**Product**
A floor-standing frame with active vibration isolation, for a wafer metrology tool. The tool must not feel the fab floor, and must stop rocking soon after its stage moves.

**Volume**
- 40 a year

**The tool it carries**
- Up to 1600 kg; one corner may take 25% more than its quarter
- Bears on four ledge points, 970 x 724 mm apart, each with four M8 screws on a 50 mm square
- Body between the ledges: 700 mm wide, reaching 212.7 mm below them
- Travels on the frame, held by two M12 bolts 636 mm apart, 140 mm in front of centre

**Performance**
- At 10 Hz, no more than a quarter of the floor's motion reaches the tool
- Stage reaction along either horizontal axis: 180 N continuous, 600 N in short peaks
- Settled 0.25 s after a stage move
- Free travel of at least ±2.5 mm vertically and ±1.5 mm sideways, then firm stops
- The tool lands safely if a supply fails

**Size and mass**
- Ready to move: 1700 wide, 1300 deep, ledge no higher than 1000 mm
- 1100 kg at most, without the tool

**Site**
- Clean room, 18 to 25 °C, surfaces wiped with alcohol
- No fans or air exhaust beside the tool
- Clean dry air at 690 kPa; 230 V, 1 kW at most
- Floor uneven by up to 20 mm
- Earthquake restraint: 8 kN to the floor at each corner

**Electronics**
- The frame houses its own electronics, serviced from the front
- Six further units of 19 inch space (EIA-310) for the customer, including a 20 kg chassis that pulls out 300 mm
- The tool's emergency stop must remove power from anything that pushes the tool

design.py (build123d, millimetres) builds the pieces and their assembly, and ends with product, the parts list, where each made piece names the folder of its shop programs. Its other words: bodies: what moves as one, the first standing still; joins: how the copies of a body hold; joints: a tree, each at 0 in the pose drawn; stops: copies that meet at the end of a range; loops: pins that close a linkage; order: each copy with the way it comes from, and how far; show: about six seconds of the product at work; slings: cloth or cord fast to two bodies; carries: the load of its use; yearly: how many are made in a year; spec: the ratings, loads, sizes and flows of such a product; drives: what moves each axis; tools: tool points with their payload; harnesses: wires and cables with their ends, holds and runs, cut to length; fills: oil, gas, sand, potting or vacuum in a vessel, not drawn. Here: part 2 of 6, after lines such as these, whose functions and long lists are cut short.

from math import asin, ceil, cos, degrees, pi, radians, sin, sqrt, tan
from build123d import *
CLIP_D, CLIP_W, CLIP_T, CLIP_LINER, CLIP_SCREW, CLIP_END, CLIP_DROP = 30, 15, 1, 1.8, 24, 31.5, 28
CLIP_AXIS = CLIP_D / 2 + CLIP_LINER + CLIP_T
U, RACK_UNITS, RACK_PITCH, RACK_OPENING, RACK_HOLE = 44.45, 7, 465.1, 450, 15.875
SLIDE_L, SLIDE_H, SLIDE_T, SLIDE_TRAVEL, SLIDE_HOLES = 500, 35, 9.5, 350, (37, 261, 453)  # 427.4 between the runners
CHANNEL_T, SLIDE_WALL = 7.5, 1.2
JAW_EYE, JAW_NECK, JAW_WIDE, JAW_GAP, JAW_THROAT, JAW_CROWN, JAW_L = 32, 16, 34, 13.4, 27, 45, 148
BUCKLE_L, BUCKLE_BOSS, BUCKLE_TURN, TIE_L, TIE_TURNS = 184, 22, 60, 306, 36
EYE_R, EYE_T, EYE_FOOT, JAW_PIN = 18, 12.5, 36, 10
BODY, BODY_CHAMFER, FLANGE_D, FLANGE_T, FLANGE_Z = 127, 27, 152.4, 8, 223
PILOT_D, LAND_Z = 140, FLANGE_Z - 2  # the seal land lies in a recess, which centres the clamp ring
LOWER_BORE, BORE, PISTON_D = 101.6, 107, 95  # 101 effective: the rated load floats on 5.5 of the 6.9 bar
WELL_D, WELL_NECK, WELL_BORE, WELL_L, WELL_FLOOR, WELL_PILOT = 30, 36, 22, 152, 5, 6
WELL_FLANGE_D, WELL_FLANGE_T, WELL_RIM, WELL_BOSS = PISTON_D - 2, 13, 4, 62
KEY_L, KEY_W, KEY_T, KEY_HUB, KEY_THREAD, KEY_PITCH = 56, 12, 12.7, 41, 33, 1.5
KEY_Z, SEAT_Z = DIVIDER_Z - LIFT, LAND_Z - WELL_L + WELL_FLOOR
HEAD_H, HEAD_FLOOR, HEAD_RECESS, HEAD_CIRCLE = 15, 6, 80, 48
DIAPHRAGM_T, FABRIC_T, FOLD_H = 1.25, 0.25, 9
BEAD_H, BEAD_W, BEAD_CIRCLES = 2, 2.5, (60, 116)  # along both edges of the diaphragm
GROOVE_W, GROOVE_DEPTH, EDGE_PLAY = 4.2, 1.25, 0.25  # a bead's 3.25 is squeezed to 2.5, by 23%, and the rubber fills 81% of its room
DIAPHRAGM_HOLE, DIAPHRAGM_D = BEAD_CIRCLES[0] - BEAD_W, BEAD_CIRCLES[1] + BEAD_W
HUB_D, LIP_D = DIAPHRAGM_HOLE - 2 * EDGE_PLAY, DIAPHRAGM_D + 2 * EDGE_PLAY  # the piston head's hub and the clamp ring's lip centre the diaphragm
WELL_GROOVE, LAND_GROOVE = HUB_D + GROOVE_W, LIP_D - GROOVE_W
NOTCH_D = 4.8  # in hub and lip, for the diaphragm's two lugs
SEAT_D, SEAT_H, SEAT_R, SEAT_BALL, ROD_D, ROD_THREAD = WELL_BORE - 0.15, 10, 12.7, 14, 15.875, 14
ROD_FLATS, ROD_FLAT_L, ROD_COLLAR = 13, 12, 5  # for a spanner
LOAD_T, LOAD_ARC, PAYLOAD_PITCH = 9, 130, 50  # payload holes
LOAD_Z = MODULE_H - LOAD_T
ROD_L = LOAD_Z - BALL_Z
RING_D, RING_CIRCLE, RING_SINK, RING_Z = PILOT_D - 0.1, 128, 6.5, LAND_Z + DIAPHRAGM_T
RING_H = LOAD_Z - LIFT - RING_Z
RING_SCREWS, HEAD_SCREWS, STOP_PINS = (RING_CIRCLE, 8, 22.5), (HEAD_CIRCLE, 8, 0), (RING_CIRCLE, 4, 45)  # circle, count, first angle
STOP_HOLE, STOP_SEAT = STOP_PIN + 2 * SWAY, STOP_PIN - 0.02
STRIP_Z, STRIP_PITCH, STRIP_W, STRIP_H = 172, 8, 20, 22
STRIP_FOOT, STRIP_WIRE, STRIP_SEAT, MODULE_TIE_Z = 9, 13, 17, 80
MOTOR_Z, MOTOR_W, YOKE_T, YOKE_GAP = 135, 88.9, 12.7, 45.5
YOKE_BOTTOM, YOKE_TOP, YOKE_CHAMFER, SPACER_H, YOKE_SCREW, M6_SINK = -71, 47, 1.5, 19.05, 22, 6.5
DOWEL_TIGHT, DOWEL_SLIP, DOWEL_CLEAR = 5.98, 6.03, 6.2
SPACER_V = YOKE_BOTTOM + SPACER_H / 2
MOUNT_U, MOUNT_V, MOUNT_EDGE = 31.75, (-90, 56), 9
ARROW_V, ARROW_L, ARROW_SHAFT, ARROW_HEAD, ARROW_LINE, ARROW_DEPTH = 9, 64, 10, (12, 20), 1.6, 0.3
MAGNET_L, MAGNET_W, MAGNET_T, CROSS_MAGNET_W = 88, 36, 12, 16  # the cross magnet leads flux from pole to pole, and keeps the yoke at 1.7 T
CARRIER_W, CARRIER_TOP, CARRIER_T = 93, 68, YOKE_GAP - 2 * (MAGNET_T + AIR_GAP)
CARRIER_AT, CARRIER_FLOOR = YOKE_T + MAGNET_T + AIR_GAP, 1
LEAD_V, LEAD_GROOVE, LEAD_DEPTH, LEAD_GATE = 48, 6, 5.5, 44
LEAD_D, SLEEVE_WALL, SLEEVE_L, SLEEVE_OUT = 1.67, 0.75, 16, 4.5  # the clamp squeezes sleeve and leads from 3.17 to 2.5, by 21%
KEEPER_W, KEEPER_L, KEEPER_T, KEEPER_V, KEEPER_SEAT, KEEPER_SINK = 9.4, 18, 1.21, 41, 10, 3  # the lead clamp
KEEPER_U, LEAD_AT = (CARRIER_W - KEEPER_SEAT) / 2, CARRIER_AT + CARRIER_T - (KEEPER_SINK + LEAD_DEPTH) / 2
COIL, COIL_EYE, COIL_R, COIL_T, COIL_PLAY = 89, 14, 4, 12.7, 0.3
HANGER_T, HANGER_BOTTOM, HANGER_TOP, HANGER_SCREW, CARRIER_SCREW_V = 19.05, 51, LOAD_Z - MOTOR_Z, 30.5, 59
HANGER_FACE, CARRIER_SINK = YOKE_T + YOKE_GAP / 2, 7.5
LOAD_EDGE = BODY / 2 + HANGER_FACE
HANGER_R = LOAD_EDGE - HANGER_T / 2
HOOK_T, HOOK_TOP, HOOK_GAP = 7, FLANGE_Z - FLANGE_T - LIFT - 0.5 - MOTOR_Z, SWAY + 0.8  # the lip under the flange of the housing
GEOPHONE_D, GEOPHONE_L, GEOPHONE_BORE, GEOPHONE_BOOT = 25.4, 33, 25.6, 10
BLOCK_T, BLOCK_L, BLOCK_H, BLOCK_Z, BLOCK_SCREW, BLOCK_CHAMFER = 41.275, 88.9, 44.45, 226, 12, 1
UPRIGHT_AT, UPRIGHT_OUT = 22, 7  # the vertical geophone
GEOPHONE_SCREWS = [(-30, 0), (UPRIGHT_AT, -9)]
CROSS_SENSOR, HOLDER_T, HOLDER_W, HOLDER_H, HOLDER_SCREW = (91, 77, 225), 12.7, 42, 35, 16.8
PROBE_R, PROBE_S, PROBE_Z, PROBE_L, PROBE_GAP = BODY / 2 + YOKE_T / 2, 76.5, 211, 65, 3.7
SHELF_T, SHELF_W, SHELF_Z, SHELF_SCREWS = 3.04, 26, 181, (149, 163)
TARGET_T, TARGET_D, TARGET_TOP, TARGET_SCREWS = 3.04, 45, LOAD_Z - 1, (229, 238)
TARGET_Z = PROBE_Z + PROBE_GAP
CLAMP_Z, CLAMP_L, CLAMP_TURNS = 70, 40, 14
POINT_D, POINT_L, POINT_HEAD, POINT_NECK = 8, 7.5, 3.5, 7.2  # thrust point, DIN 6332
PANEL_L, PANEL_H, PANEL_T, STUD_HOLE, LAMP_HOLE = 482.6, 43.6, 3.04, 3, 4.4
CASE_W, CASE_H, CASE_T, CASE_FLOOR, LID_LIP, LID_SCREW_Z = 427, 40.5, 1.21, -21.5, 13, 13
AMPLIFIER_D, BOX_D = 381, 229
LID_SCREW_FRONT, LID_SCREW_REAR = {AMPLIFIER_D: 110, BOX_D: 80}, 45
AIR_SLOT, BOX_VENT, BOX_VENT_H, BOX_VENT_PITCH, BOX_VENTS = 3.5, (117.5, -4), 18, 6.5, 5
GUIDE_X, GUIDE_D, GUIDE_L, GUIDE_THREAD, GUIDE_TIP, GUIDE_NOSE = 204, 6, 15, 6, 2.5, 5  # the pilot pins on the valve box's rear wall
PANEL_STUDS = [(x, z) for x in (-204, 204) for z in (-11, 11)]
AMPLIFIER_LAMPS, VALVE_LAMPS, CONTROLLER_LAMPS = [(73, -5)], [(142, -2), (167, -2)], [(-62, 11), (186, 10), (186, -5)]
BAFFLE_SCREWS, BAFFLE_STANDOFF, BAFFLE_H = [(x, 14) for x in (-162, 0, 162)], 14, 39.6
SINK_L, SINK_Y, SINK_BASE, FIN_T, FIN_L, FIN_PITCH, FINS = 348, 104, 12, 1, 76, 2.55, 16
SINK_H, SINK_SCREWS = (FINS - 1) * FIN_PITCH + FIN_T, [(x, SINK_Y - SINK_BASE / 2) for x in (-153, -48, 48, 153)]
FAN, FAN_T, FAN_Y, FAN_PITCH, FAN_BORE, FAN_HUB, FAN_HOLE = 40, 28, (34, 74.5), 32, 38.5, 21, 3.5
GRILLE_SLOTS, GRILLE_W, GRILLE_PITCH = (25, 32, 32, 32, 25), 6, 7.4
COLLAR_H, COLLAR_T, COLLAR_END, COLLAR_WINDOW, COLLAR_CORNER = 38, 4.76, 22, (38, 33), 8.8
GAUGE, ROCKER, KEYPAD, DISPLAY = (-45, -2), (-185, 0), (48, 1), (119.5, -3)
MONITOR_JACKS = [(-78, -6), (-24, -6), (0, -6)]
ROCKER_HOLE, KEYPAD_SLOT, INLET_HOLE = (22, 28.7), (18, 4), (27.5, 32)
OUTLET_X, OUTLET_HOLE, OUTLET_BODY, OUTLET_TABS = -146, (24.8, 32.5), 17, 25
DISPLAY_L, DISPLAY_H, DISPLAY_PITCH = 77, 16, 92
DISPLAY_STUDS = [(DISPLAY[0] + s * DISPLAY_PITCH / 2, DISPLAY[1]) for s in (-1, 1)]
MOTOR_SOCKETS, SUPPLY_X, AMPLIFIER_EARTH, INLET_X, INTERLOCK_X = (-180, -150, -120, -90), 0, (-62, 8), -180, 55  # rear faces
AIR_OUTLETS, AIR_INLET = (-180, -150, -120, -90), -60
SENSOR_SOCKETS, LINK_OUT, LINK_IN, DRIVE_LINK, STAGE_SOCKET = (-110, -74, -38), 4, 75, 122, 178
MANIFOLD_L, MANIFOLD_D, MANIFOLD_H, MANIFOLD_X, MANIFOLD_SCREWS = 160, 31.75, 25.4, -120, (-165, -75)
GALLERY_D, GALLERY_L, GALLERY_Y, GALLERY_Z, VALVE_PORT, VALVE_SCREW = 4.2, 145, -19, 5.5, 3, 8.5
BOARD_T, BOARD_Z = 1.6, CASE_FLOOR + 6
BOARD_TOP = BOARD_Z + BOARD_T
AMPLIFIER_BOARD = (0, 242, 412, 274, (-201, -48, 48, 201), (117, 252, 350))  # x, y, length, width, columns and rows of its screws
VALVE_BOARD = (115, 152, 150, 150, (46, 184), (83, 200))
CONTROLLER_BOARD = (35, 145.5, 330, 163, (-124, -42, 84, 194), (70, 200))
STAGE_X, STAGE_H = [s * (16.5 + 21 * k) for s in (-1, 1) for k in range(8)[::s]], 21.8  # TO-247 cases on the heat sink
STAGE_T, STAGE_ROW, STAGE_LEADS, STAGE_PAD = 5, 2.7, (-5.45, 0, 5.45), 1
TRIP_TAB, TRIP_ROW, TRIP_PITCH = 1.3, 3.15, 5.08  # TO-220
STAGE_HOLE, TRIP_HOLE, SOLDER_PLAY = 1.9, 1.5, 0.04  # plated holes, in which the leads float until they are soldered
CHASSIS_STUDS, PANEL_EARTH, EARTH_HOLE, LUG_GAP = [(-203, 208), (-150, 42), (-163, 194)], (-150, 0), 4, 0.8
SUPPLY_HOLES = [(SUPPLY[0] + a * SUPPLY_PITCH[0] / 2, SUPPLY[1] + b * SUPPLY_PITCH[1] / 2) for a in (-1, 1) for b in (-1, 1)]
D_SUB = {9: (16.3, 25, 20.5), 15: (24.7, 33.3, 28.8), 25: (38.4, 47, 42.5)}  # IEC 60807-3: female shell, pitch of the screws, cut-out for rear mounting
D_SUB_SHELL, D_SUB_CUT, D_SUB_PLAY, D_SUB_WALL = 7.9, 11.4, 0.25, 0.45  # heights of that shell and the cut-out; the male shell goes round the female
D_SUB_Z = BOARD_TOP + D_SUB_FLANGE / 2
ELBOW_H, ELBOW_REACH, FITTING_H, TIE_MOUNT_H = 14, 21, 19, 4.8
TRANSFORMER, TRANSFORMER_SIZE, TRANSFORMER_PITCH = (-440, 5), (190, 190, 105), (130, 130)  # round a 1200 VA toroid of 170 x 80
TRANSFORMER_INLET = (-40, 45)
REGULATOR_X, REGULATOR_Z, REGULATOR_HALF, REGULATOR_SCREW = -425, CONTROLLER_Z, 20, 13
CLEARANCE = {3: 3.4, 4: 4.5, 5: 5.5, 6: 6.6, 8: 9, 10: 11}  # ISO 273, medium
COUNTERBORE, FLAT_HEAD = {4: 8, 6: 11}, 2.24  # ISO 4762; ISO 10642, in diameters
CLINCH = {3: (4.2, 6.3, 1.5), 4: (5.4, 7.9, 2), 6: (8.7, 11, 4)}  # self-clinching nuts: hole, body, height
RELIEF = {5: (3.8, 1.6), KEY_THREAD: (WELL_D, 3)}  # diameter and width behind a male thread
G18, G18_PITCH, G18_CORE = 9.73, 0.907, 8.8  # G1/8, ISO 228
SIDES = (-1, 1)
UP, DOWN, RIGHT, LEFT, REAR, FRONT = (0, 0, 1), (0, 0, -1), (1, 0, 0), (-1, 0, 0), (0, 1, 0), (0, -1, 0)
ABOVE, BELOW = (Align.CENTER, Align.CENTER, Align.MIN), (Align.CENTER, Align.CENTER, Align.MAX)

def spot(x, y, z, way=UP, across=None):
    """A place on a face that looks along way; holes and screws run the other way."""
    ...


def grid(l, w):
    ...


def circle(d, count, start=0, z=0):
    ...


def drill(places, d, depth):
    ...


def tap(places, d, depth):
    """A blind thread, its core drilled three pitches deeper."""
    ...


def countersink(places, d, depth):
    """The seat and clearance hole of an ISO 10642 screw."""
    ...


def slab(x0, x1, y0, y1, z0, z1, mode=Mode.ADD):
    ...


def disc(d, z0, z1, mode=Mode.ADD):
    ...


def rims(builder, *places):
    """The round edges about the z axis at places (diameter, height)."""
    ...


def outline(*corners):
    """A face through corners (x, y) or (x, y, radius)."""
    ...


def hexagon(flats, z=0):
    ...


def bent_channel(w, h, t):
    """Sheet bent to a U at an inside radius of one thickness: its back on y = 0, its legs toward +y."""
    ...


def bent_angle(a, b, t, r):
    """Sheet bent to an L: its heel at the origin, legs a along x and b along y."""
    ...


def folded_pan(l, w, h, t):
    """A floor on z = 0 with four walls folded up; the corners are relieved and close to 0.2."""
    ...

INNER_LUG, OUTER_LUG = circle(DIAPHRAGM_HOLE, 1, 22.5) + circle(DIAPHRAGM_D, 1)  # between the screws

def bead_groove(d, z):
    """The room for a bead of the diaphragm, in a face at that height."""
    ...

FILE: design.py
def make_piston_well():
    """Its flange, on z = 0, backs the diaphragm; the tube dips into the oil."""
    rim, shoulder, r = WELL_FLANGE_D / 2, KEY_Z - LAND_Z, WELL_D / 2
    thread_start = shoulder - KEY_T - KEY_PITCH
    with BuildPart() as well:
        revolve(Plane.XZ * outline((0, WELL_PILOT), (r, WELL_PILOT), (r, 0), (rim, 0, 1.5), (rim, -WELL_RIM), (WELL_BOSS / 2, -WELL_FLANGE_T), (WELL_NECK / 2, -WELL_FLANGE_T, 3),
                                   (WELL_NECK / 2, shoulder), (r, shoulder), (r, -WELL_L, 2), (0, -WELL_L)), Axis.Z)
        disc(KEY_THREAD, thread_start, shoulder - RELIEF[KEY_THREAD][1])
        disc(WELL_BORE, WELL_FLOOR - WELL_L, WELL_PILOT, Mode.SUBTRACT)
        chamfer(rims(well, (KEY_THREAD, thread_start), (WELL_D, WELL_PILOT), (WELL_BORE, WELL_PILOT)), 1)
        add(bead_groove(WELL_GROOVE, 0), mode=Mode.SUBTRACT)
        tap(circle(*HEAD_SCREWS), 4, 8.5)
    return well.part


def make_piston_head():
    """The diaphragm rolls on its skirt; the hub seats on the well and sets the squeeze."""
    r, bore, hub = PISTON_D / 2, WELL_D / 2 + 0.1, HUB_D / 2
    with BuildPart() as head:
        revolve(Plane.XZ * outline((bore, -DIAPHRAGM_T), (hub, -DIAPHRAGM_T), (hub, 0, 0.5), (r, 0, 1.5), (r, HEAD_H, 1),
                                   (HEAD_RECESS / 2, HEAD_H), (HEAD_RECESS / 2, HEAD_FLOOR, 1), (bore, HEAD_FLOOR)), Axis.Z)
        chamfer(rims(head, (2 * bore, -DIAPHRAGM_T), (HEAD_RECESS, HEAD_H)), 0.5)
        drill(circle(*HEAD_SCREWS, HEAD_FLOOR), CLEARANCE[4], HEAD_FLOOR + DIAPHRAGM_T)
        drill([INNER_LUG], NOTCH_D, DIAPHRAGM_T)
    return head.part


def make_travel_key():
    """Meets the divider at the top of the stroke."""
    with BuildPart() as key:
        with BuildSketch() as plan:
            Circle(KEY_HUB / 2)
            Rectangle(KEY_L, KEY_W)
            fillet(plan.vertices().filter_by(lambda v: abs(abs(v.Y) - KEY_W / 2) < 0.01), 2.5)
            Circle(KEY_THREAD / 2, mode=Mode.SUBTRACT)
        extrude(amount=-KEY_T)
        drill([spot(KEY_L / 2, 0, -KEY_T / 2, RIGHT)], 4, KEY_L / 2)  # a set screw locks it on the well
    return key.part


def folded_ply(low, high):
    """The section of the diaphragm between two depths from its pressure side."""
    hollow, middle = (BORE - PISTON_D) / 2 - 2 * DIAPHRAGM_T, (BORE + PISTON_D) / 4
    with BuildSketch() as ply:
        with Locations((DIAPHRAGM_HOLE / 2, low)):
            Rectangle((DIAPHRAGM_D - DIAPHRAGM_HOLE) / 2, high - low, align=Align.MIN)
        for width, mode in ((hollow + 2 * high, Mode.ADD), (hollow + 2 * low, Mode.SUBTRACT)):
            with Locations((middle, FOLD_H)):
                Circle(width / 2, mode=mode)
                Rectangle(width, FOLD_H - low, align=(Align.CENTER, Align.MAX), mode=mode)
    return ply.sketch


def make_diaphragm_fabric():
    """Woven polyester on the side away from the air; it carries the 2 N/mm of the fold at full pressure."""
    with BuildPart() as fabric:
        revolve(Plane.XZ * folded_ply(DIAPHRAGM_T - FABRIC_T, DIAPHRAGM_T), Axis.Z)
    return fabric.part


def make_diaphragm():
    """Nitrile, moulded onto the fabric with its fold. The bead along each edge, drawn as moulded, seals in its groove and anchors the edge."""
    with BuildPart() as diaphragm:
        with BuildSketch(Plane.XZ):
            add(folded_ply(0, DIAPHRAGM_T - FABRIC_T))
            with Locations(*[(d / 2, BEAD_W / 2 - BEAD_H) for d in BEAD_CIRCLES]):
                Circle(BEAD_W / 2)
                Rectangle(BEAD_W, BEAD_H - BEAD_W / 2, align=(Align.CENTER, Align.MIN))
        revolve(axis=Axis.Z)
        with Locations(INNER_LUG, OUTER_LUG):  # they keep the piston from turning
            Cylinder(NOTCH_D / 2 - EDGE_PLAY, DIAPHRAGM_T, align=ABOVE)
        add(make_diaphragm_fabric(), mode=Mode.SUBTRACT)
    return diaphragm.part


def make_clamp_ring():
    """Its lip seats on the housing: it sets the squeeze, and carries the landed payload past the rubber."""
    lip = LIP_D / 2
    with BuildPart() as ring:
        revolve(Plane.XZ * outline((BORE / 2, 0, 1.2), (lip, 0, 0.5), (lip, -DIAPHRAGM_T), (RING_D / 2, -DIAPHRAGM_T), (RING_D / 2, RING_H), (BORE / 2, RING_H)), Axis.Z)
        chamfer(rims(ring, (RING_D, -DIAPHRAGM_T), (RING_D, RING_H), (BORE, RING_H)), 0.5)
        drill(circle(*RING_SCREWS, RING_H), CLEARANCE[4], RING_H + DIAPHRAGM_T)
        drill(circle(*RING_SCREWS, RING_H), COUNTERBORE[4], RING_SINK)
        drill(circle(*STOP_PINS, RING_H), STOP_SEAT, RING_H + DIAPHRAGM_T)
        drill([OUTER_LUG], NOTCH_D, DIAPHRAGM_T)
    return ring.part


def make_rod_seat():
    """A hardened cup, in which the rod's ball rolls at 2900 MPa under the rated load. It drops into the well, and a magnet lifts it out."""
    with BuildPart() as seat:
        disc(SEAT_D, 0, SEAT_H)
        chamfer(seat.edges().sort_by(Axis.Z)[0], 1)
        with Locations((0, 0, SEAT_BALL - ROD_D / 2 + SEAT_R)):
            Sphere(SEAT_R, mode=Mode.SUBTRACT)
    return seat.part


def make_support_rod():
    """The middle of its ball end at the origin."""
    with BuildPart() as rod:
        Sphere(ROD_D / 2)
        disc(ROD_D, 0, ROD_L)
        tap([spot(0, 0, ROD_L)], 8, ROD_THREAD)
        for s in SIDES:
            slab(-ROD_D / 2, ROD_D / 2, s * ROD_FLATS / 2, s * ROD_D, ROD_L - ROD_COLLAR - ROD_FLAT_L, ROD_L - ROD_COLLAR, Mode.SUBTRACT)
    return rod.part


def make_load_plate():
    edge, end = LOAD_EDGE, CARRIER_W / 2
    with BuildPart() as plate:
        with BuildSketch() as plan:
            with BuildLine():
                arc = CenterArc((0, 0), FLANGE_D / 2, 135 - LOAD_ARC / 2, LOAD_ARC)
                Polyline(arc @ 1, (-end, -edge), (edge, -edge), (edge, end), arc @ 0)
            make_face()
            fillet(plan.vertices().sort_by_distance((edge, -edge, 0))[0], 3)
        extrude(amount=LOAD_T)
        countersink([spot(0, 0, LOAD_T)], 8, LOAD_T)
        drill([spot(x, y, LOAD_T) for x, y in grid(PAYLOAD_PITCH, PAYLOAD_PITCH)], 8, LOAD_T)
        drill(circle(*STOP_PINS, LOAD_T), STOP_HOLE, LOAD_T)
        drill([spot(CROSS_SENSOR[0], s * HOLDER_SCREW - CROSS_SENSOR[1], LOAD_T) for s in SIDES], 4, LOAD_T)
        countersink([Rot(0, 0, a) * Pos(HANGER_R, s * HANGER_SCREW, LOAD_T) for a in (0, -90) for s in SIDES], 6, LOAD_T)
    return plate.part


# ---------------------------------------------------------------- linear motor: the coil's middle on the z axis, y up, z away from the housing
def make_inner_yoke():
    mounts = [spot(s * MOUNT_U, v, YOKE_T) for s in SIDES for v in MOUNT_V]
    with BuildPart() as yoke:
        slab(-MOTOR_W / 2, MOTOR_W / 2, MOUNT_V[0] - MOUNT_EDGE, MOUNT_V[1] + MOUNT_EDGE, 0, YOKE_T)
        drill(mounts, CLEARANCE[6], YOKE_T)
        drill(mounts, COUNTERBORE[6], M6_SINK)
        drill([spot(s * YOKE_SCREW, SPACER_V, YOKE_T) for s in SIDES], 6, YOKE_T)
        drill([spot(0, SPACER_V, YOKE_T)], DOWEL_TIGHT, YOKE_T)
        tap([spot(s * MOTOR_W / 2, z - MOTOR_Z, YOKE_T / 2, (s, 0, 0)) for s in SIDES for z in SHELF_SCREWS], 4, 9)
    return yoke.part


def make_outer_yoke():
    screws = [spot(s * YOKE_SCREW, SPACER_V, YOKE_T) for s in SIDES]
    with BuildPart() as yoke:
        slab(-MOTOR_W / 2, MOTOR_W / 2, YOKE_BOTTOM, YOKE_TOP, 0, YOKE_T)
        chamfer(yoke.edges().group_by(Axis.Z)[-1], YOKE_CHAMFER)
        drill(screws, CLEARANCE[6], YOKE_T)
        drill(screws, COUNTERBORE[6], M6_SINK)
        drill([spot(0, SPACER_V, YOKE_T)], DOWEL_SLIP, YOKE_T)
    return yoke.part


def arrow():
    """The middle line of the engraved arrow."""
    tip, barb = ARROW_L / 2, ARROW_L / 2 - ARROW_HEAD[0]
    head = [(barb, -ARROW_SHAFT / 2), (barb, -ARROW_HEAD[1] / 2), (tip, 0), (barb, ARROW_HEAD[1] / 2), (barb, ARROW_SHAFT / 2)]
    return [(s * u, ARROW_V + s * v) for s in SIDES for u, v in head]


def make_marked_yoke():
    """The outer yoke of the front left end motor: an engraved double arrow gives the base's x axis."""
    corners = arrow()
    with BuildPart() as yoke:
        add(make_outer_yoke())
        with BuildSketch(Plane.XY.offset(YOKE_T)):
            for start, end in zip(corners, corners[1:] + corners[:1]):
                SlotCenterPoint((Vector(start) + Vector(end)) / 2, end, ARROW_LINE)
        extrude(amount=-ARROW_DEPTH, mode=Mode.SUBTRACT)
    return yoke.part


def make_yoke_spacer():
    with BuildPart() as spacer:
        Box(MOTOR_W, SPACER_H, YOKE_GAP, align=ABOVE)
        drill([spot(s * YOKE_SCREW, 0, YOKE_GAP) for s in SIDES], CLEARANCE[6], YOKE_GAP)
        drill([spot(0, 0, YOKE_GAP)], DOWEL_CLEAR, YOKE_GAP)
    return spacer.part


def magnet_block(w):
    with BuildPart() as magnet:
        Box(MAGNET_L, w, MAGNET_T, align=ABOVE)
        fillet(magnet.edges().filter_by(Axis.Z), 1)
    return magnet.part


def winding_room(play):
    with BuildSketch() as room:
        RectangleRounded(COIL + 2 * play, COIL + 2 * play, COIL_R + (COIL - COIL_EYE) / 2 + play)
        RectangleRounded(COIL_EYE - 2 * play, COIL_EYE - 2 * play, COIL_R - play, mode=Mode.SUBTRACT)
    return room.sketch


def make_motor_coil():
    with BuildPart() as coil:
        extrude(winding_room(0), COIL_T)
    return coil.part


def make_coil_carrier():
    screws = [spot(s * HANGER_SCREW, CARRIER_SCREW_V, CARRIER_T) for s in SIDES]
    with BuildPart() as carrier:
        slab(-CARRIER_W / 2, CARRIER_W / 2, -CARRIER_W / 2, CARRIER_TOP, 0, CARRIER_T)
        extrude(Pos(0, 0, CARRIER_FLOOR) * winding_room(COIL_PLAY), CARRIER_T, mode=Mode.SUBTRACT)
        slab(-CARRIER_W / 2, CARRIER_W / 2, LEAD_V - LEAD_GROOVE / 2, LEAD_V + LEAD_GROOVE / 2, CARRIER_T - LEAD_DEPTH, CARRIER_T, Mode.SUBTRACT)  # the leads leave at either edge
        slab(-LEAD_GATE / 2, LEAD_GATE / 2, COIL / 2 - 6, LEAD_V, CARRIER_T - LEAD_DEPTH, CARRIER_T, Mode.SUBTRACT)
        with BuildSketch(Plane.XY.offset(CARRIER_T)):  # seats for the lead clamp
            with Locations(*[(s * CARRIER_W / 2, KEEPER_V - KEEPER_SEAT / 2) for s in SIDES]):
                RectangleRounded(2 * KEEPER_SEAT, KEEPER_L + KEEPER_SEAT - KEEPER_W, 2.4, align=(Align.CENTER, Align.MIN))
        extrude(amount=-KEEPER_SINK, mode=Mode.SUBTRACT)
        tap([spot(s * KEEPER_U, KEEPER_V, CARRIER_T - KEEPER_SINK) for s in SIDES], 3, 6.5)
        drill(screws, CLEARANCE[6], CARRIER_T)
        drill(screws, COUNTERBORE[6], CARRIER_SINK)
    return carrier.part


def make_lead_clamp():
    """Its screw at the origin. It bridges the carrier's groove and squeezes the leads in their sleeve, below the face in the air gap."""
    with BuildPart() as clamp:
        with BuildSketch():
            with Locations((0, (KEEPER_L - KEEPER_W) / 2)):
                RectangleRounded(KEEPER_W, KEEPER_L, 2.5)
            Circle(CLEARANCE[3] / 2, mode=Mode.SUBTRACT)
        extrude(amount=KEEPER_T)
    return clamp.part


def make_coil_hanger():
    """Its outer face on z = 0; the carrier sits in the rebate. The lip hooks under the housing's flange, and holds the payload down."""
    with BuildPart() as hanger:
        slab(-CARRIER_W / 2, CARRIER_W / 2, HANGER_BOTTOM, HANGER_TOP, -HANGER_T, 0)
        slab(-CARRIER_W / 2, CARRIER_W / 2, HOOK_TOP - HOOK_T, HOOK_TOP, HOOK_GAP - HANGER_FACE, -HANGER_T)
        slab(-CARRIER_W / 2, CARRIER_W / 2, HANGER_BOTTOM, CARRIER_TOP, -CARRIER_T / 2, 0, Mode.SUBTRACT)
        drill([spot(s * HANGER_SCREW, CARRIER_SCREW_V, 0) for s in SIDES], 6, HANGER_T)
        tap([spot(s * HANGER_SCREW, HANGER_TOP, -HANGER_T / 2, REAR) for s in SIDES], 6, 13)
    return hanger.part


def make_sensor_hanger():
    """A coil hanger that also takes a sensor block and a probe target."""
    with BuildPart() as hanger:
        add(make_coil_hanger())
        tap([spot(0, BLOCK_Z - MOTOR_Z + s * BLOCK_SCREW, 0) for s in SIDES], 5, 12)
        tap([spot(s * CARRIER_W / 2, z - MOTOR_Z, -HANGER_T / 2, (s, 0, 0)) for s in SIDES for z in TARGET_SCREWS], 4, 8.5)
    return hanger.part


# ---------------------------------------------------------------- sensor mounts: z up, +y toward the middle of the top's side
def make_sensor_block():
    with BuildPart() as block:
        Box(BLOCK_T, BLOCK_L, BLOCK_H)
        chamfer(block.edges().filter_by(Axis.Z, reverse=True), BLOCK_CHAMFER)
        drill([spot(0, -BLOCK_L / 2, 0, FRONT)], GEOPHONE_BORE, GEOPHONE_L - 3)
        drill([spot(0, UPRIGHT_AT, -BLOCK_H / 2, DOWN)], GEOPHONE_BORE, GEOPHONE_L - UPRIGHT_OUT)
        drill([spot(BLOCK_T / 2, 0, s * BLOCK_SCREW, RIGHT) for s in SIDES], 5.5, BLOCK_T)
        drill([spot(BLOCK_T / 2, y, z, RIGHT) for y, z in GEOPHONE_SCREWS], 5, BLOCK_T)
    return block.part


def make_geophone_holder():
    """The bore along x, through the origin."""
    top = LOAD_Z - CROSS_SENSOR[2]
    with BuildPart() as holder:
        slab(-HOLDER_T / 2, HOLDER_T / 2, -HOLDER_W / 2, HOLDER_W / 2, top - HOLDER_H, top)
        drill([spot(HOLDER_T / 2, 0, 0, RIGHT)], GEOPHONE_BORE, HOLDER_T)
        drill([spot(0, s * HOLDER_SCREW, top) for s in SIDES], CLEARANCE[4], HOLDER_H)
    return holder.part


def make_probe_bracket():
    """Its shelf's top on z = 0, its back on y = 0."""
    out = PROBE_S - MOTOR_W / 2
    with BuildPart() as bracket:
        extrude(Plane((0, 0, 0), x_dir=REAR, z_dir=LEFT) * bent_angle(out + 14, SHELF_Z - SHELF_SCREWS[0] + 7, SHELF_T, SHELF_T), SHELF_W / 2, both=True)
        drill([spot(0, out, 0)], 18.5, SHELF_T)
        drill([spot(0, 0, z - SHELF_Z, FRONT) for z in SHELF_SCREWS], 4.5, SHELF_T)
    return bracket.part


def make_probe_target():
    """Its underside on z = 0, its leg against the hanger's end on y = 0. At full sway the pad still spans 2.4 faces of the probe."""
    half, x, y = HANGER_T / 2, PROBE_R - HANGER_R, PROBE_S - CARRIER_W / 2
    with BuildPart() as target:
        extrude(Plane.YZ * bent_angle(y, TARGET_TOP - TARGET_Z, TARGET_T, TARGET_T), half, both=True)
        with BuildSketch() as pad:
            with Locations((x, y)):
                Circle(TARGET_D / 2)
                Rectangle(half - x, TARGET_D, align=(Align.MIN, Align.CENTER))
            fillet(pad.vertices().sort_by_distance((half, y + TARGET_D / 2, 0))[0], 8)
        extrude(amount=TARGET_T)
        drill(in_front([(0, z - TARGET_Z) for z in TARGET_SCREWS]), CLEARANCE[4], TARGET_T)
    return target.part


def make_opposite_target():
    with BuildPart() as target:
        mirror(make_probe_target(), Plane.YZ)
    return target.part


# ---------------------------------------------------------------- rack units
def in_front(points, y=0):
    return [spot(x, y, z, FRONT) for x, z in points]


def behind(xs, depth, z=0):
    return [spot(x, depth, z, REAR, LEFT) for x in xs]


UNDER_SINK = [spot(x, y, CASE_FLOOR, DOWN) for x, y in SINK_SCREWS]


def lid_screws(depth, x):
    return [spot(s * x, y, LID_SCREW_Z, (s, 0, 0)) for s in SIDES for y in (LID_SCREW_FRONT[depth], depth - LID_SCREW_REAR)]


def board_holes(board):
    return [(x, y) for x in board[4] for y in board[5]]


def rack_panel(lamps):
    """One rack unit, its back on z = 0."""
    with BuildPart() as panel:
        with BuildSketch():
            RectangleRounded(PANEL_L, PANEL_H, 1.5)
            with Locations(*grid(RACK_PITCH, 2 * RACK_HOLE)):
                SlotOverall(9, 6, mode=Mode.SUBTRACT)
        extrude(amount=PANEL_T)
        drill([spot(x, y, PANEL_T) for x, y in PANEL_STUDS], STUD_HOLE, PANEL_T)
        drill([spot(x, y, PANEL_T) for x, y in lamps], LAMP_HOLE, PANEL_T)
    return panel.part


def make_amplifier_panel():
    with BuildPart() as panel:
        add(rack_panel(AMPLIFIER_LAMPS))
        drill([spot(x, y, PANEL_T) for x, y in BAFFLE_SCREWS], CLEARANCE[3], PANEL_T)
    return panel.part


def make_valve_panel():
    with BuildPart() as panel:
        add(rack_panel(VALVE_LAMPS))
        drill([spot(*GAUGE, PANEL_T)], 24.3, PANEL_T)
    return panel.part


def make_controller_panel():
    with BuildPart() as panel:
        add(rack_panel(CONTROLLER_LAMPS))
        drill([spot(x, y, PANEL_T) for x, y in MONITOR_JACKS], 9.7, PANEL_T)
        drill([spot(x, y, PANEL_T) for x, y in DISPLAY_STUDS], STUD_HOLE, PANEL_T)
        drill([spot(*PANEL_EARTH, PANEL_T)], EARTH_HOLE, PANEL_T)
        with BuildSketch():
            for middle, l, h in ((ROCKER, *ROCKER_HOLE), (DISPLAY, DISPLAY_L + 0.6, DISPLAY_H + 0.6), (KEYPAD, *KEYPAD_SLOT)):
                with Locations(middle):
                    Rectangle(l, h)
        extrude(amount=PANEL_T, mode=Mode.SUBTRACT)
    return panel.part


def d_shape(w, h, r):
    """The outline of a D-sub: its wide side up, its ends at 10 degrees."""
    top = w / 2 - r + r / tan(radians(40))
    foot = top - h * tan(radians(10))
    return outline((-top, h / 2, r), (-foot, -h / 2, r), (foot, -h / 2, r), (top, h / 2, r))


def chassis(depth, lamps, standoffs, sockets):
    """Its front wall's face on y = 0; sockets: x and pins of each D-sub in the rear wall."""
    with BuildPart() as pan:
        add(Pos(0, depth / 2, CASE_FLOOR) * folded_pan(CASE_W, depth, CASE_H, CASE_T))
        drill(in_front(PANEL_STUDS), 3.6, CASE_T)
        drill(in_front(lamps), 6, CASE_T)
        drill(lid_screws(depth, CASE_W / 2) + [spot(x, y, CASE_FLOOR, DOWN) for x, y in standoffs], CLINCH[3][0], CASE_T)
        for x, pins in sockets:
            _, pitch, cut_out = D_SUB[pins]
            with BuildSketch(Plane.XZ.offset(-depth)), Locations((x, D_SUB_Z)):
                add(d_shape(cut_out, D_SUB_CUT, 3.4))
                SlotCenterToCenter(pitch, CLEARANCE[3])
            extrude(amount=CASE_T, mode=Mode.SUBTRACT)
    return pan.part


def make_amplifier_chassis():
    with BuildPart() as pan:
        add(chassis(AMPLIFIER_D, AMPLIFIER_LAMPS, board_holes(AMPLIFIER_BOARD), [(DRIVE_LINK, 25)]))
        drill(in_front(BAFFLE_SCREWS), CLEARANCE[3], CASE_T)
        drill(UNDER_SINK, CLEARANCE[3], CASE_T)
        drill(behind(MOTOR_SOCKETS, AMPLIFIER_D), 16.2, CASE_T)
        drill(behind([SUPPLY_X], AMPLIFIER_D), 20.2, CASE_T)
        drill(behind(AMPLIFIER_EARTH[:1], AMPLIFIER_D, AMPLIFIER_EARTH[1]), EARTH_HOLE, CASE_T)
        with BuildSketch(Plane.YZ), Locations(*[(y, 0) for y in FAN_Y]):
            for k, h in enumerate(GRILLE_SLOTS, -(len(GRILLE_SLOTS) // 2)):
                with Locations((k * GRILLE_PITCH, 0)):
                    RectangleRounded(GRILLE_W, h, 1.5)
            with GridLocations(FAN_PITCH, FAN_PITCH, 2, 2):
                Circle(FAN_HOLE / 2)
        extrude(amount=CASE_W / 2, both=True, mode=Mode.SUBTRACT)
    return pan.part


def box_vents():
    with BuildSketch(Plane.YZ) as slots:
        with Locations(BOX_VENT), GridLocations(BOX_VENT_PITCH, 1, BOX_VENTS, 1):
            SlotOverall(BOX_VENT_H, AIR_SLOT, rotation=90)
    return slots.sketch


def make_valve_chassis():
    with BuildPart() as pan:
        add(chassis(BOX_D, VALVE_LAMPS, board_holes(VALVE_BOARD), [(LINK_IN, 15)]))
        drill(in_front([GAUGE]), 24.5, CASE_T)
        drill(behind((*AIR_OUTLETS, AIR_INLET), BOX_D), 18, CASE_T)
        drill(behind(MANIFOLD_SCREWS, BOX_D), 4.5, CASE_T)
        drill(behind((-GUIDE_X, GUIDE_X), BOX_D), CLEARANCE[3], CASE_T)
        extrude(box_vents(), CASE_W / 2, both=True, mode=Mode.SUBTRACT)  # the valves' exhaust leaves here
    return pan.part


def make_controller_chassis():
    sockets = [(x, 9) for x in (*SENSOR_SOCKETS, STAGE_SOCKET)] + [(LINK_OUT, 15), (DRIVE_LINK, 25)]
    with BuildPart() as pan:
        add(chassis(BOX_D, CONTROLLER_LAMPS, board_holes(CONTROLLER_BOARD) + SUPPLY_HOLES, sockets))
        drill(in_front(MONITOR_JACKS), 10, CASE_T)
        drill(behind([INTERLOCK_X], BOX_D), 8.2, CASE_T)
        drill([spot(x, y, CASE_FLOOR, DOWN) for x, y in CHASSIS_STUDS], EARTH_HOLE, CASE_T)
        drill(in_front([PANEL_EARTH]), 14, CASE_T)
        extrude(box_vents(), CASE_W / 2, both=True, mode=Mode.SUBTRACT)
        drill(in_front(DISPLAY_STUDS), 3.6, CASE_T)
        for (x, z), l, h in ((ROCKER, 24, 32), (DISPLAY, DISPLAY_L + 1, DISPLAY_H + 1), (KEYPAD, 20, 6)):
            slab(x - l / 2, x + l / 2, 0, CASE_T, z - h / 2, z + h / 2, Mode.SUBTRACT)
        with Locations(*behind([INLET_X], BOX_D)):
            Box(*INLET_HOLE, CASE_T, align=BELOW, mode=Mode.SUBTRACT)  # IEC 60320 C14
        with Locations(*behind([OUTLET_X], BOX_D)):
            Box(*OUTLET_HOLE, CASE_T, align=BELOW, mode=Mode.SUBTRACT)  # IEC 60320 sheet F
    return pan.part


def lid(depth):
    width = CASE_W + 2 * CASE_T
    with BuildPart() as cover:
        extrude(Plane.XZ * Pos(0, CASE_FLOOR + CASE_H + 2 * CASE_T) * Rot(0, 0, 180) * bent_channel(width, LID_LIP, CASE_T), -depth)
        drill(lid_screws(depth, width / 2), 3.6, CASE_T)
    return cover.part


def make_box_lid():
    return lid(BOX_D)


def make_amplifier_lid():
    with BuildPart() as cover:
        add(lid(AMPLIFIER_D))
        for s in SIDES:  # clears the fans' vents
            slab(s * (CASE_W / 2 - 2 * CASE_T), s * CASE_W, 0, FAN_Y[-1] + FAN / 2 + 3, 0, U, Mode.SUBTRACT)
    return cover.part


def make_heat_sink():
    """Skived fins along x between the fans, the output stages on its back: 0.079 K/W with the 12 L/s that pass them."""
    floor = CASE_FLOOR + CASE_T
    with BuildPart() as sink:
        with BuildSketch(Plane.YZ):
            with Locations((SINK_Y - SINK_BASE, floor)):
                Rectangle(SINK_BASE, SINK_H, align=Align.MIN)
            with Locations(*[(SINK_Y - SINK_BASE - FIN_L, floor + k * FIN_PITCH) for k in range(FINS)]):
                Rectangle(FIN_L, FIN_T, align=Align.MIN)
        extrude(amount=SINK_L / 2, both=True)
        tap([spot(x, y, floor, DOWN) for x, y in SINK_SCREWS], 3, 8)
        tap(behind([0, *STAGE_X], SINK_Y, BOARD_TOP + STAGE_H), 3, 7.5)
    return sink.part


def make_fan_collar():
    """Holds a pair of fans off the wall, so that their hubs and struts don't cover the grille."""
    with BuildPart() as collar:
        slab(FAN_Y[0] - COLLAR_END, FAN_Y[1] + COLLAR_END, -COLLAR_H / 2, COLLAR_H / 2, 0, COLLAR_T)
        fillet(collar.edges().filter_by(Axis.Z), 2)
        with BuildSketch() as windows:
            with Locations(*[(y, 0) for y in FAN_Y]):
                Rectangle(*COLLAR_WINDOW)
            chamfer(windows.vertices(), COLLAR_CORNER)
        extrude(amount=COLLAR_T, mode=Mode.SUBTRACT)
        drill([spot(y + u, v, COLLAR_T) for y in FAN_Y for u, v in grid(FAN_PITCH, FAN_PITCH)], FAN_HOLE, COLLAR_T)
    return collar.part


def make_air_baffle():
    """Stands along the fins' tips, and its leg shuts the way behind the panel: most of the air passes the fins."""
    back = CASE_T + BAFFLE_STANDOFF
    with BuildPart() as baffle:
        extrude(Plane((-SINK_L / 2, back, 0), x_dir=RIGHT, z_dir=DOWN) * bent_angle(SINK_L, BAFFLE_STANDOFF - 1.5, CASE_T, CASE_T), BAFFLE_H / 2, both=True)
        drill([spot(x, back, z, REAR) for x, z in BAFFLE_SCREWS], CLINCH[3][0], CASE_T)
    return baffle.part


def make_manifold():
    """Its rear face on y = 0. One gallery feeds the four valves and the gauge; each valve has its own outlet."""
    outlets, inlet = [x - MANIFOLD_X for x in AIR_OUTLETS], [AIR_INLET - MANIFOLD_X]
    gallery = [spot(MANIFOLD_L / 2, GALLERY_Y, GALLERY_Z, RIGHT)]
    with BuildPart() as block:
        slab(-MANIFOLD_L / 2, MANIFOLD_L / 2, -MANIFOLD_D, 0, -MANIFOLD_H / 2, MANIFOLD_H / 2)
        drill(behind(outlets + inlet, 0), G18, 8)
        drill(behind(outlets, 0), G18_CORE, 11)
        drill(behind(inlet, 0), G18_CORE, 3 - GALLERY_Y)
        drill(behind(outlets, 0), VALVE_PORT, MANIFOLD_D)
        drill(gallery, GALLERY_D, GALLERY_L)
        drill(gallery, 5, 7)
        drill(in_front([(x, GALLERY_Z) for x in outlets], -MANIFOLD_D), VALVE_PORT, MANIFOLD_D + GALLERY_Y)
        tap(in_front([(x + s * VALVE_SCREW, s * VALVE_SCREW) for x in outlets for s in SIDES], -MANIFOLD_D), 3, 7)
        tap(behind([x - MANIFOLD_X for x in MANIFOLD_SCREWS], 0), 4, 10)
    return block.part


def bare_board(sizes):
    x, y, l, w = sizes[:4]
    with BuildPart() as board:
        with BuildSketch():
            Rectangle(l, w)
            with Locations(*[(u - x, v - y) for u, v in board_holes(sizes)]):
                Circle(1.6, mode=Mode.SUBTRACT)
        extrude(amount=BOARD_T)
    return board.part

def make_amplifier_board():
    x, y = AMPLIFIER_BOARD[:2]
    with BuildPart() as board:
        add(bare_board(AMPLIFIER_BOARD))
        drill([spot(u + lead - x, SINK_Y + STAGE_PAD + STAGE_ROW - y, BOARD_T) for u in STAGE_X for lead in STAGE_LEADS], STAGE_HOLE, BOARD_T)
        drill([spot(s * TRIP_PITCH / 2 - x, SINK_Y + TRIP_ROW - y, BOARD_T) for s in SIDES], TRIP_HOLE, BOARD_T)
    return board.part


def make_valve_board():
    return bare_board(VALVE_BOARD)


def make_controller_board():
    return bare_board(CONTROLLER_BOARD)


# ---------------------------------------------------------------- standard parts
def cap_screw(d, length):
    head, key = {3: (5.5, 2.5), 4: (7, 3), 5: (8.5, 4), 6: (10, 5), 8: (13, 6)}[d]
    with BuildPart() as screw:
        disc(head, 0, d)
        chamfer(screw.edges().sort_by(Axis.Z)[-1], d / 12)
        disc(d, -length, 0)
        extrude(hexagon(key, d), -0.55 * d, mode=Mode.SUBTRACT)
    return screw.part


def button_screw(d, length):
    head, key = {3: (5.7, 2), 4: (7.6, 2.5), 5: (9.5, 3), 6: (10.5, 4), 8: (14, 5)}[d]
    rim, crown = (head / 2, 0.08 * d), (0.62 * key, 0.55 * d)
    with BuildPart() as screw:
        with BuildSketch(Plane.XZ):
            with BuildLine():
                Polyline(crown, (0, crown[1]), (0, -length), (d / 2, -length), (d / 2, 0), (head / 2, 0), rim)
                RadiusArc(rim, crown, -0.65 * head)
            make_face()
        revolve(axis=Axis.Z)
        extrude(hexagon(key, crown[1]), -0.35 * d, mode=Mode.SUBTRACT)
    return screw.part


def flat_screw(d, length):
    with BuildPart() as screw:
        Cone(d / 2, FLAT_HEAD * d / 2, (FLAT_HEAD - 1) * d / 2, align=BELOW)
        disc(d, -length, 0)
        extrude(hexagon({6: 4, 8: 5, 10: 6}[d]), -0.4 * d, mode=Mode.SUBTRACT)
    return screw.part


def make_wafer_screw():
    """M3 x 8; its head stays within the unit's rack height."""
    with BuildPart() as screw:
        disc(6, 0, 0.7)
        disc(3, -8, 0)
        extrude(hexagon(1.5, 0.7), -1.6, mode=Mode.SUBTRACT)
    return screw.part


def set_screw(d, length):
    with BuildPart() as screw:
        disc(d, -length, 0)
        chamfer(screw.edges().filter_by(GeomType.CIRCLE), 0.6)
        extrude(hexagon(d / 2), -0.45 * d, mode=Mode.SUBTRACT)
    return screw.part


def hexagon_blank(flats, h):
    r = flats / 2
    with BuildPart() as blank:
        extrude(hexagon(flats), h)
        revolve(Plane.XZ * outline((0, 0), (0.97 * r, 0), (1.17 * r, 0.1 * r), (1.17 * r, h - 0.1 * r), (0.97 * r, h), (0, h)), Axis.Z, mode=Mode.INTERSECT)
    return blank.part


def hexagon_bolt(d, length):
    with BuildPart() as bolt:
        add(hexagon_blank(1.6 * d, 0.64 * d))
        disc(d, -length, 0)
    return bolt.part


def nut(d, flats, h):
    with BuildPart() as ring:
        add(hexagon_blank(flats, h))
        disc(d, 0, h, Mode.SUBTRACT)
    return ring.part


def make_lock_nut():
    with BuildPart() as ring:
        add(hexagon_blank(16, 8.4))
        disc(15, 8.4, 11.4)
        fillet(ring.edges().sort_by(Axis.Z)[-1], 1.1)
        disc(10, 0, 11.4, Mode.SUBTRACT)
    return ring.part


def sleeve(d, outside, h):
    with BuildPart() as ring:
        disc(outside, 0, h)
        disc(d, 0, h, Mode.SUBTRACT)
    return ring.part


def pin(d, length):
    with BuildPart() as dowel:
        disc(d, 0, length)
        chamfer(dowel.edges().filter_by(GeomType.CIRCLE), d / 10)
    return dowel.part


def clinch_nut(d):
    shank, body, h = CLINCH[d]
    with BuildPart() as ring:
        disc(body, 0, h)
        disc(shank, -0.9, 0)
        disc(d, -0.9, h, Mode.SUBTRACT)
    return ring.part


def make_pilot_pin():
    """Its tapped foot on z = 0."""
    with BuildPart() as pilot:
        revolve(Plane.XZ * outline((0, 0), (GUIDE_D / 2, 0), (GUIDE_D / 2, GUIDE_L - GUIDE_NOSE), (GUIDE_TIP / 2, GUIDE_L), (0, GUIDE_L)), Axis.Z)
        tap([spot(0, 0, 0, DOWN)], 3, GUIDE_THREAD)
    return pilot.part


# ---------------------------------------------------------------- bought units
def make_turnbuckle_jaw():
    """The pin along y through the origin, the shank toward -z."""
    with BuildPart() as jaw:
        with BuildSketch(Plane.XZ):
            Circle(JAW_EYE / 2)
            Polygon((-12, 0), (-JAW_NECK / 2, -JAW_THROAT), (-JAW_NECK / 2, -JAW_CROWN), (JAW_NECK / 2, -JAW_CROWN), (JAW_NECK / 2, -JAW_THROAT), (12, 0), align=None)
        extrude(amount=JAW_WIDE / 2, both=True)
        fillet(jaw.edges().filter_by(GeomType.CIRCLE), 2)
        extrude(Plane.YZ * outline((-JAW_WIDE / 2, JAW_EYE), (-JAW_WIDE / 2, -JAW_THROAT - 6, 14), (-7, -JAW_CROWN), (7, -JAW_CROWN),
                                   (JAW_WIDE / 2, -JAW_THROAT - 6, 14), (JAW_WIDE / 2, JAW_EYE)), JAW_EYE, both=True, mode=Mode.INTERSECT)
        slab(-JAW_EYE, JAW_EYE, -JAW_GAP / 2, JAW_GAP / 2, -JAW_THROAT, JAW_EYE, Mode.SUBTRACT)
        disc(12, -JAW_L, -JAW_CROWN)
        drill([spot(0, JAW_WIDE / 2, 0, REAR)], 10.3, JAW_WIDE)
    return jaw.part


def make_turnbuckle_body():
    half = BUCKLE_L / 2
    with BuildPart() as body:
        revolve(Plane.XZ * outline((6, -half), (14, -half, 2), (19, BUCKLE_BOSS - half, 30), (19, half - BUCKLE_BOSS, 30), (14, half, 2), (6, half)), Axis.Z)
        Box(40, 22, BUCKLE_L, mode=Mode.INTERSECT)
        with BuildSketch(Plane.XZ):
            RectangleRounded(16, BUCKLE_L - 2 * BUCKLE_BOSS, 1.5)
        extrude(amount=11, both=True, mode=Mode.SUBTRACT)
    return body.part


def make_anchor_eye():
    """The ring round y; its boss screws on an M12 floor anchor."""
    with BuildPart() as eye:
        Torus(EYE_R, EYE_T / 2, rotation=(90, 0, 0))
        revolve(Plane.XZ * outline((0, -16), (9, -16), (11, 6 - EYE_FOOT), (15, 4 - EYE_FOOT), (15, -EYE_FOOT), (0, -EYE_FOOT)), Axis.Z)
        disc(12, -EYE_FOOT, 15 - EYE_FOOT, Mode.SUBTRACT)
    return eye.part


def make_slide_channel():
    """Its back on x = 0, its front end on y = 0."""
    with BuildPart() as channel:
        slab(0, CHANNEL_T, 0, SLIDE_L, -SLIDE_H / 2, SLIDE_H / 2)
        fillet(channel.edges().filter_by(Axis.Y), 2.5)
        slab(SLIDE_WALL, CHANNEL_T - SLIDE_WALL, 0, SLIDE_L - 2, -15.5, 15.5, Mode.SUBTRACT)
        slab(CHANNEL_T - SLIDE_WALL, CHANNEL_T, 0, SLIDE_L - 2, -11, 11, Mode.SUBTRACT)
        drill([spot(SLIDE_WALL, y, 0, RIGHT) for y in SLIDE_HOLES], 4.5, SLIDE_WALL)
    return channel.part


def make_slide_runner():
    with BuildPart() as runner:
        slab(SLIDE_WALL + 0.1, CHANNEL_T - SLIDE_WALL - 0.1, 0, SLIDE_L - 2, -15.4, 15.4)
        slab(SLIDE_WALL + 0.1, SLIDE_T, 0, SLIDE_L - 2, -10.5, 10.5)
        slab(0, SLIDE_T - SLIDE_WALL, 0, SLIDE_L - 2, -9.3, 9.3, Mode.SUBTRACT)
        drill([spot(SLIDE_T, y, 0, RIGHT) for y in SLIDE_HOLES], 10, SLIDE_WALL)
        drill([spot(SLIDE_T, y + 25, 0, RIGHT) for y in SLIDE_HOLES], 4.5, SLIDE_WALL)
    return runner.part


def make_tie_mount():
    """The cable runs along x, the tie passes under the bridge."""
    with BuildPart() as mount:
        with BuildSketch():
            RectangleRounded(28, 28, 2)
        extrude(amount=1.5)
        slab(-6, 6, -4, 4, 1.5, TIE_MOUNT_H)
        slab(-2.8, 2.8, -4, 4, 1.5, 3.3, Mode.SUBTRACT)
    return mount.part


def make_clip_band():
    """Its lower leg on z = 0, the bundle along y, the screw toward +x."""
    loop, bend, upper = CLIP_AXIS - CLIP_T / 2, 2 * CLIP_T, 1.7 * CLIP_T
    fall = asin((CLIP_AXIS - upper - bend) / (loop + bend))
    heel = (loop + bend) * cos(fall)
    with BuildPart() as band:
        with BuildLine(Plane.XZ) as path:
            Line((CLIP_END, CLIP_T / 2), (0, CLIP_T / 2))
            CenterArc((0, CLIP_AXIS), loop, -90, -270 - degrees(fall))
            CenterArc((heel, upper + bend), bend, 180 - degrees(fall), 90 + degrees(fall))
            Line((heel, upper), (CLIP_END, upper))
        with BuildSketch(Plane((CLIP_END, 0, CLIP_T / 2), x_dir=REAR, z_dir=LEFT)):
            Rectangle(CLIP_W, CLIP_T)
        sweep(path=path.line)
        drill([spot(CLIP_SCREW, 0, 5)], 6.4, 5)
        fillet(band.edges().filter_by(Axis.Z).group_by(Axis.X)[-1], 6)
    return band.part


def make_clip_liner():
    with BuildPart() as liner:
        with BuildSketch(Plane.YZ) as channel:
            with Locations((0, CLIP_T)):
                Rectangle(CLIP_W + 2.4, 2 * CLIP_LINER)
            with Locations((0, CLIP_T / 2)):
                Rectangle(CLIP_W + 0.1, CLIP_T + 0.1, mode=Mode.SUBTRACT)
            Rectangle(CLIP_W - 4, 2 * CLIP_T, mode=Mode.SUBTRACT)
        extrude(amount=10.5)
        revolve(channel.sketch, Axis((0, 0, CLIP_AXIS), REAR), 305)
        split(bisect_by=Plane.XY)
    return liner.part


def make_clamp_knob():
    with BuildPart() as knob:
        with BuildSketch(Plane.XY.offset(8)) as star:
            Circle(25)
            with PolarLocations(28, 7):
                Circle(7, mode=Mode.SUBTRACT)
            fillet(star.vertices(), 3)
        extrude(amount=24)
        chamfer(knob.edges().group_by(Axis.Z)[-1], 2)
        Cone(11, 18, 8, align=ABOVE)
        disc(10, POINT_L - CLAMP_L, 0)
        disc(POINT_NECK, -CLAMP_L, POINT_L - CLAMP_L)
        disc(POINT_D, -CLAMP_L, POINT_HEAD - CLAMP_L)
        chamfer(rims(knob, (POINT_D, -CLAMP_L)), 0.8)
    return knob.part


def make_clamp_pad():
    """Its snap ring catches behind the head of the thrust point."""
    bore, ring, catch = POINT_D / 2 + 0.05, POINT_NECK / 2 + 0.05, POINT_HEAD + 0.1
    with BuildPart() as pad:
        revolve(Plane.XZ * outline((0, -4), (12.5, -4, 1), (12.5, 0), (8, 7), (bore, 7), (ring, catch + 1), (ring, catch), (bore, catch), (bore, 0), (0, 0)), Axis.Z)
    return pad.part


def make_geophone(end_lead=True):
    """The lead end on z = 0, the can toward -z."""
    with BuildPart() as can:
        disc(GEOPHONE_D, -GEOPHONE_L, 0)
        fillet(can.edges().filter_by(GeomType.CIRCLE), 1.2)
        disc(GEOPHONE_D - 5, -1, 0, Mode.SUBTRACT)
        disc(8, -1, 0)
        if end_lead:
            Cone(3, 1.8, GEOPHONE_BOOT, align=ABOVE)
    return can.part


def make_height_probe():
    """The sensing face on z = 0; an M18 x 1 barrel with an M12 plug."""
    with BuildPart() as probe:
        disc(16.5, -7, 0)
        fillet(probe.edges().sort_by(Axis.Z)[-1], 1)
        disc(18, -50, -7)
        disc(12, -PROBE_L, -50)
    return probe.part


def make_lead_sleeve():
    """Along x, as it lies round two leads before the clamp squeezes it."""
    with BuildPart() as tube:
        with BuildSketch(Plane.YZ):
            SlotCenterToCenter(LEAD_D, LEAD_D + 2 * SLEEVE_WALL)
            SlotCenterToCenter(LEAD_D, LEAD_D, mode=Mode.SUBTRACT)
        extrude(amount=SLEEVE_L / 2, both=True)
    return tube.part


def make_terminal_strip():
    """Its foot on z = 0, the poles along x; wires enter along y."""
    poles = [(k - 1.5) * STRIP_PITCH for k in range(4)]
    with BuildPart() as strip:
        Box(3 * STRIP_PITCH, STRIP_W, STRIP_FOOT, align=ABOVE)
        slab(poles[0] - 3.5, poles[-1] + 3.5, -STRIP_W / 2, STRIP_W / 2, STRIP_FOOT, STRIP_SEAT)
        with Locations(*[(x, s * 6, STRIP_SEAT) for x in poles for s in SIDES]):
            Cylinder(3, STRIP_H - STRIP_SEAT, align=ABOVE)
        drill([spot(x, s * 6, STRIP_H) for x in poles for s in SIDES], 4.2, 3)
        drill([spot(x, s * STRIP_W / 2, STRIP_WIRE, (0, s, 0)) for x in poles for s in SIDES], 2.8, 7)
        drill([spot(s * STRIP_PITCH, 0, STRIP_SEAT) for s in SIDES], 3.3, STRIP_SEAT)
    return strip.part


def make_port_plug():
    with BuildPart() as plug:
        disc(14, 0, 3)
        chamfer(plug.edges().sort_by(Axis.Z)[-1], 0.6)
        disc(G18, -8, 0)
        extrude(hexagon(5, 3), -5, mode=Mode.SUBTRACT)
    return plug.part


def push_in_fitting(thread, depth, flats, tube, height):
    with BuildPart() as fitting:
        extrude(hexagon(flats), 5)
        disc(thread, -depth, 0)
        disc(flats - 1.2, 5, height - 2.5)
        disc(tube + 4, height - 2.5, height)
        disc(thread * 0.45, -depth, height, Mode.SUBTRACT)
        disc(tube + 0.2, 2, height, Mode.SUBTRACT)
    return fitting.part


def make_air_elbow():
    """G1/8 toward -z; the 6 mm tube goes in from +x."""
    mouth = spot(ELBOW_REACH, 0, ELBOW_H, RIGHT)
    with BuildPart() as elbow:
        extrude(hexagon(13), 5)
        disc(G18, -6, 0)
        disc(12.8, 5, ELBOW_H + 6.4)
        with Locations(mouth):
            Cylinder(6, ELBOW_REACH, align=BELOW)
        disc(4.2, -6, ELBOW_H + 2.5, Mode.SUBTRACT)
        drill([mouth], 6.2, 17)
        drill([mouth], 4, ELBOW_REACH)
    return elbow.part


def make_filter_regulator():
    """Its back on y = 0; air passes from -x to +x."""
    with BuildPart() as unit:
        slab(-20, 20, 0, 40, -20, 20)
        fillet(unit.edges().filter_by(Axis.Z), 4)
        with Locations((0, 20, 0)):
            Cylinder(15, 62, align=ABOVE)
            Cylinder(17, 85, align=BELOW)
            Cylinder(5, 100, align=BELOW)
        with Locations(spot(0, 40, 0, REAR)):
            Cylinder(14, 12, align=ABOVE)
        drill([spot(s * 20, 20, 0, (s, 0, 0)) for s in SIDES], G18, 9)
        drill([spot(20, 20, 0, RIGHT)], 5, 40)
        drill(in_front([(0, s * REGULATOR_SCREW) for s in SIDES]), 4, 9)
    return unit.part


def coupler_face(w=24.4, h=16.4, corner=5.2):
    """The outline of an IEC 60320 coupler, its earth side up: by default the mouth of a C14."""
    return outline((-w / 2, -h / 2), (w / 2, -h / 2), (w / 2, h / 2 - corner), (w / 2 - corner, h / 2), (corner - w / 2, h / 2), (-w / 2, h / 2 - corner))


TRANSFORMER_IN = behind(TRANSFORMER_INLET[:1], TRANSFORMER_SIZE[1] / 2, TRANSFORMER_INLET[1])[0]
TRANSFORMER_OUT = spot(50, TRANSFORMER_SIZE[1] / 2, TRANSFORMER_SIZE[2] / 2, REAR)
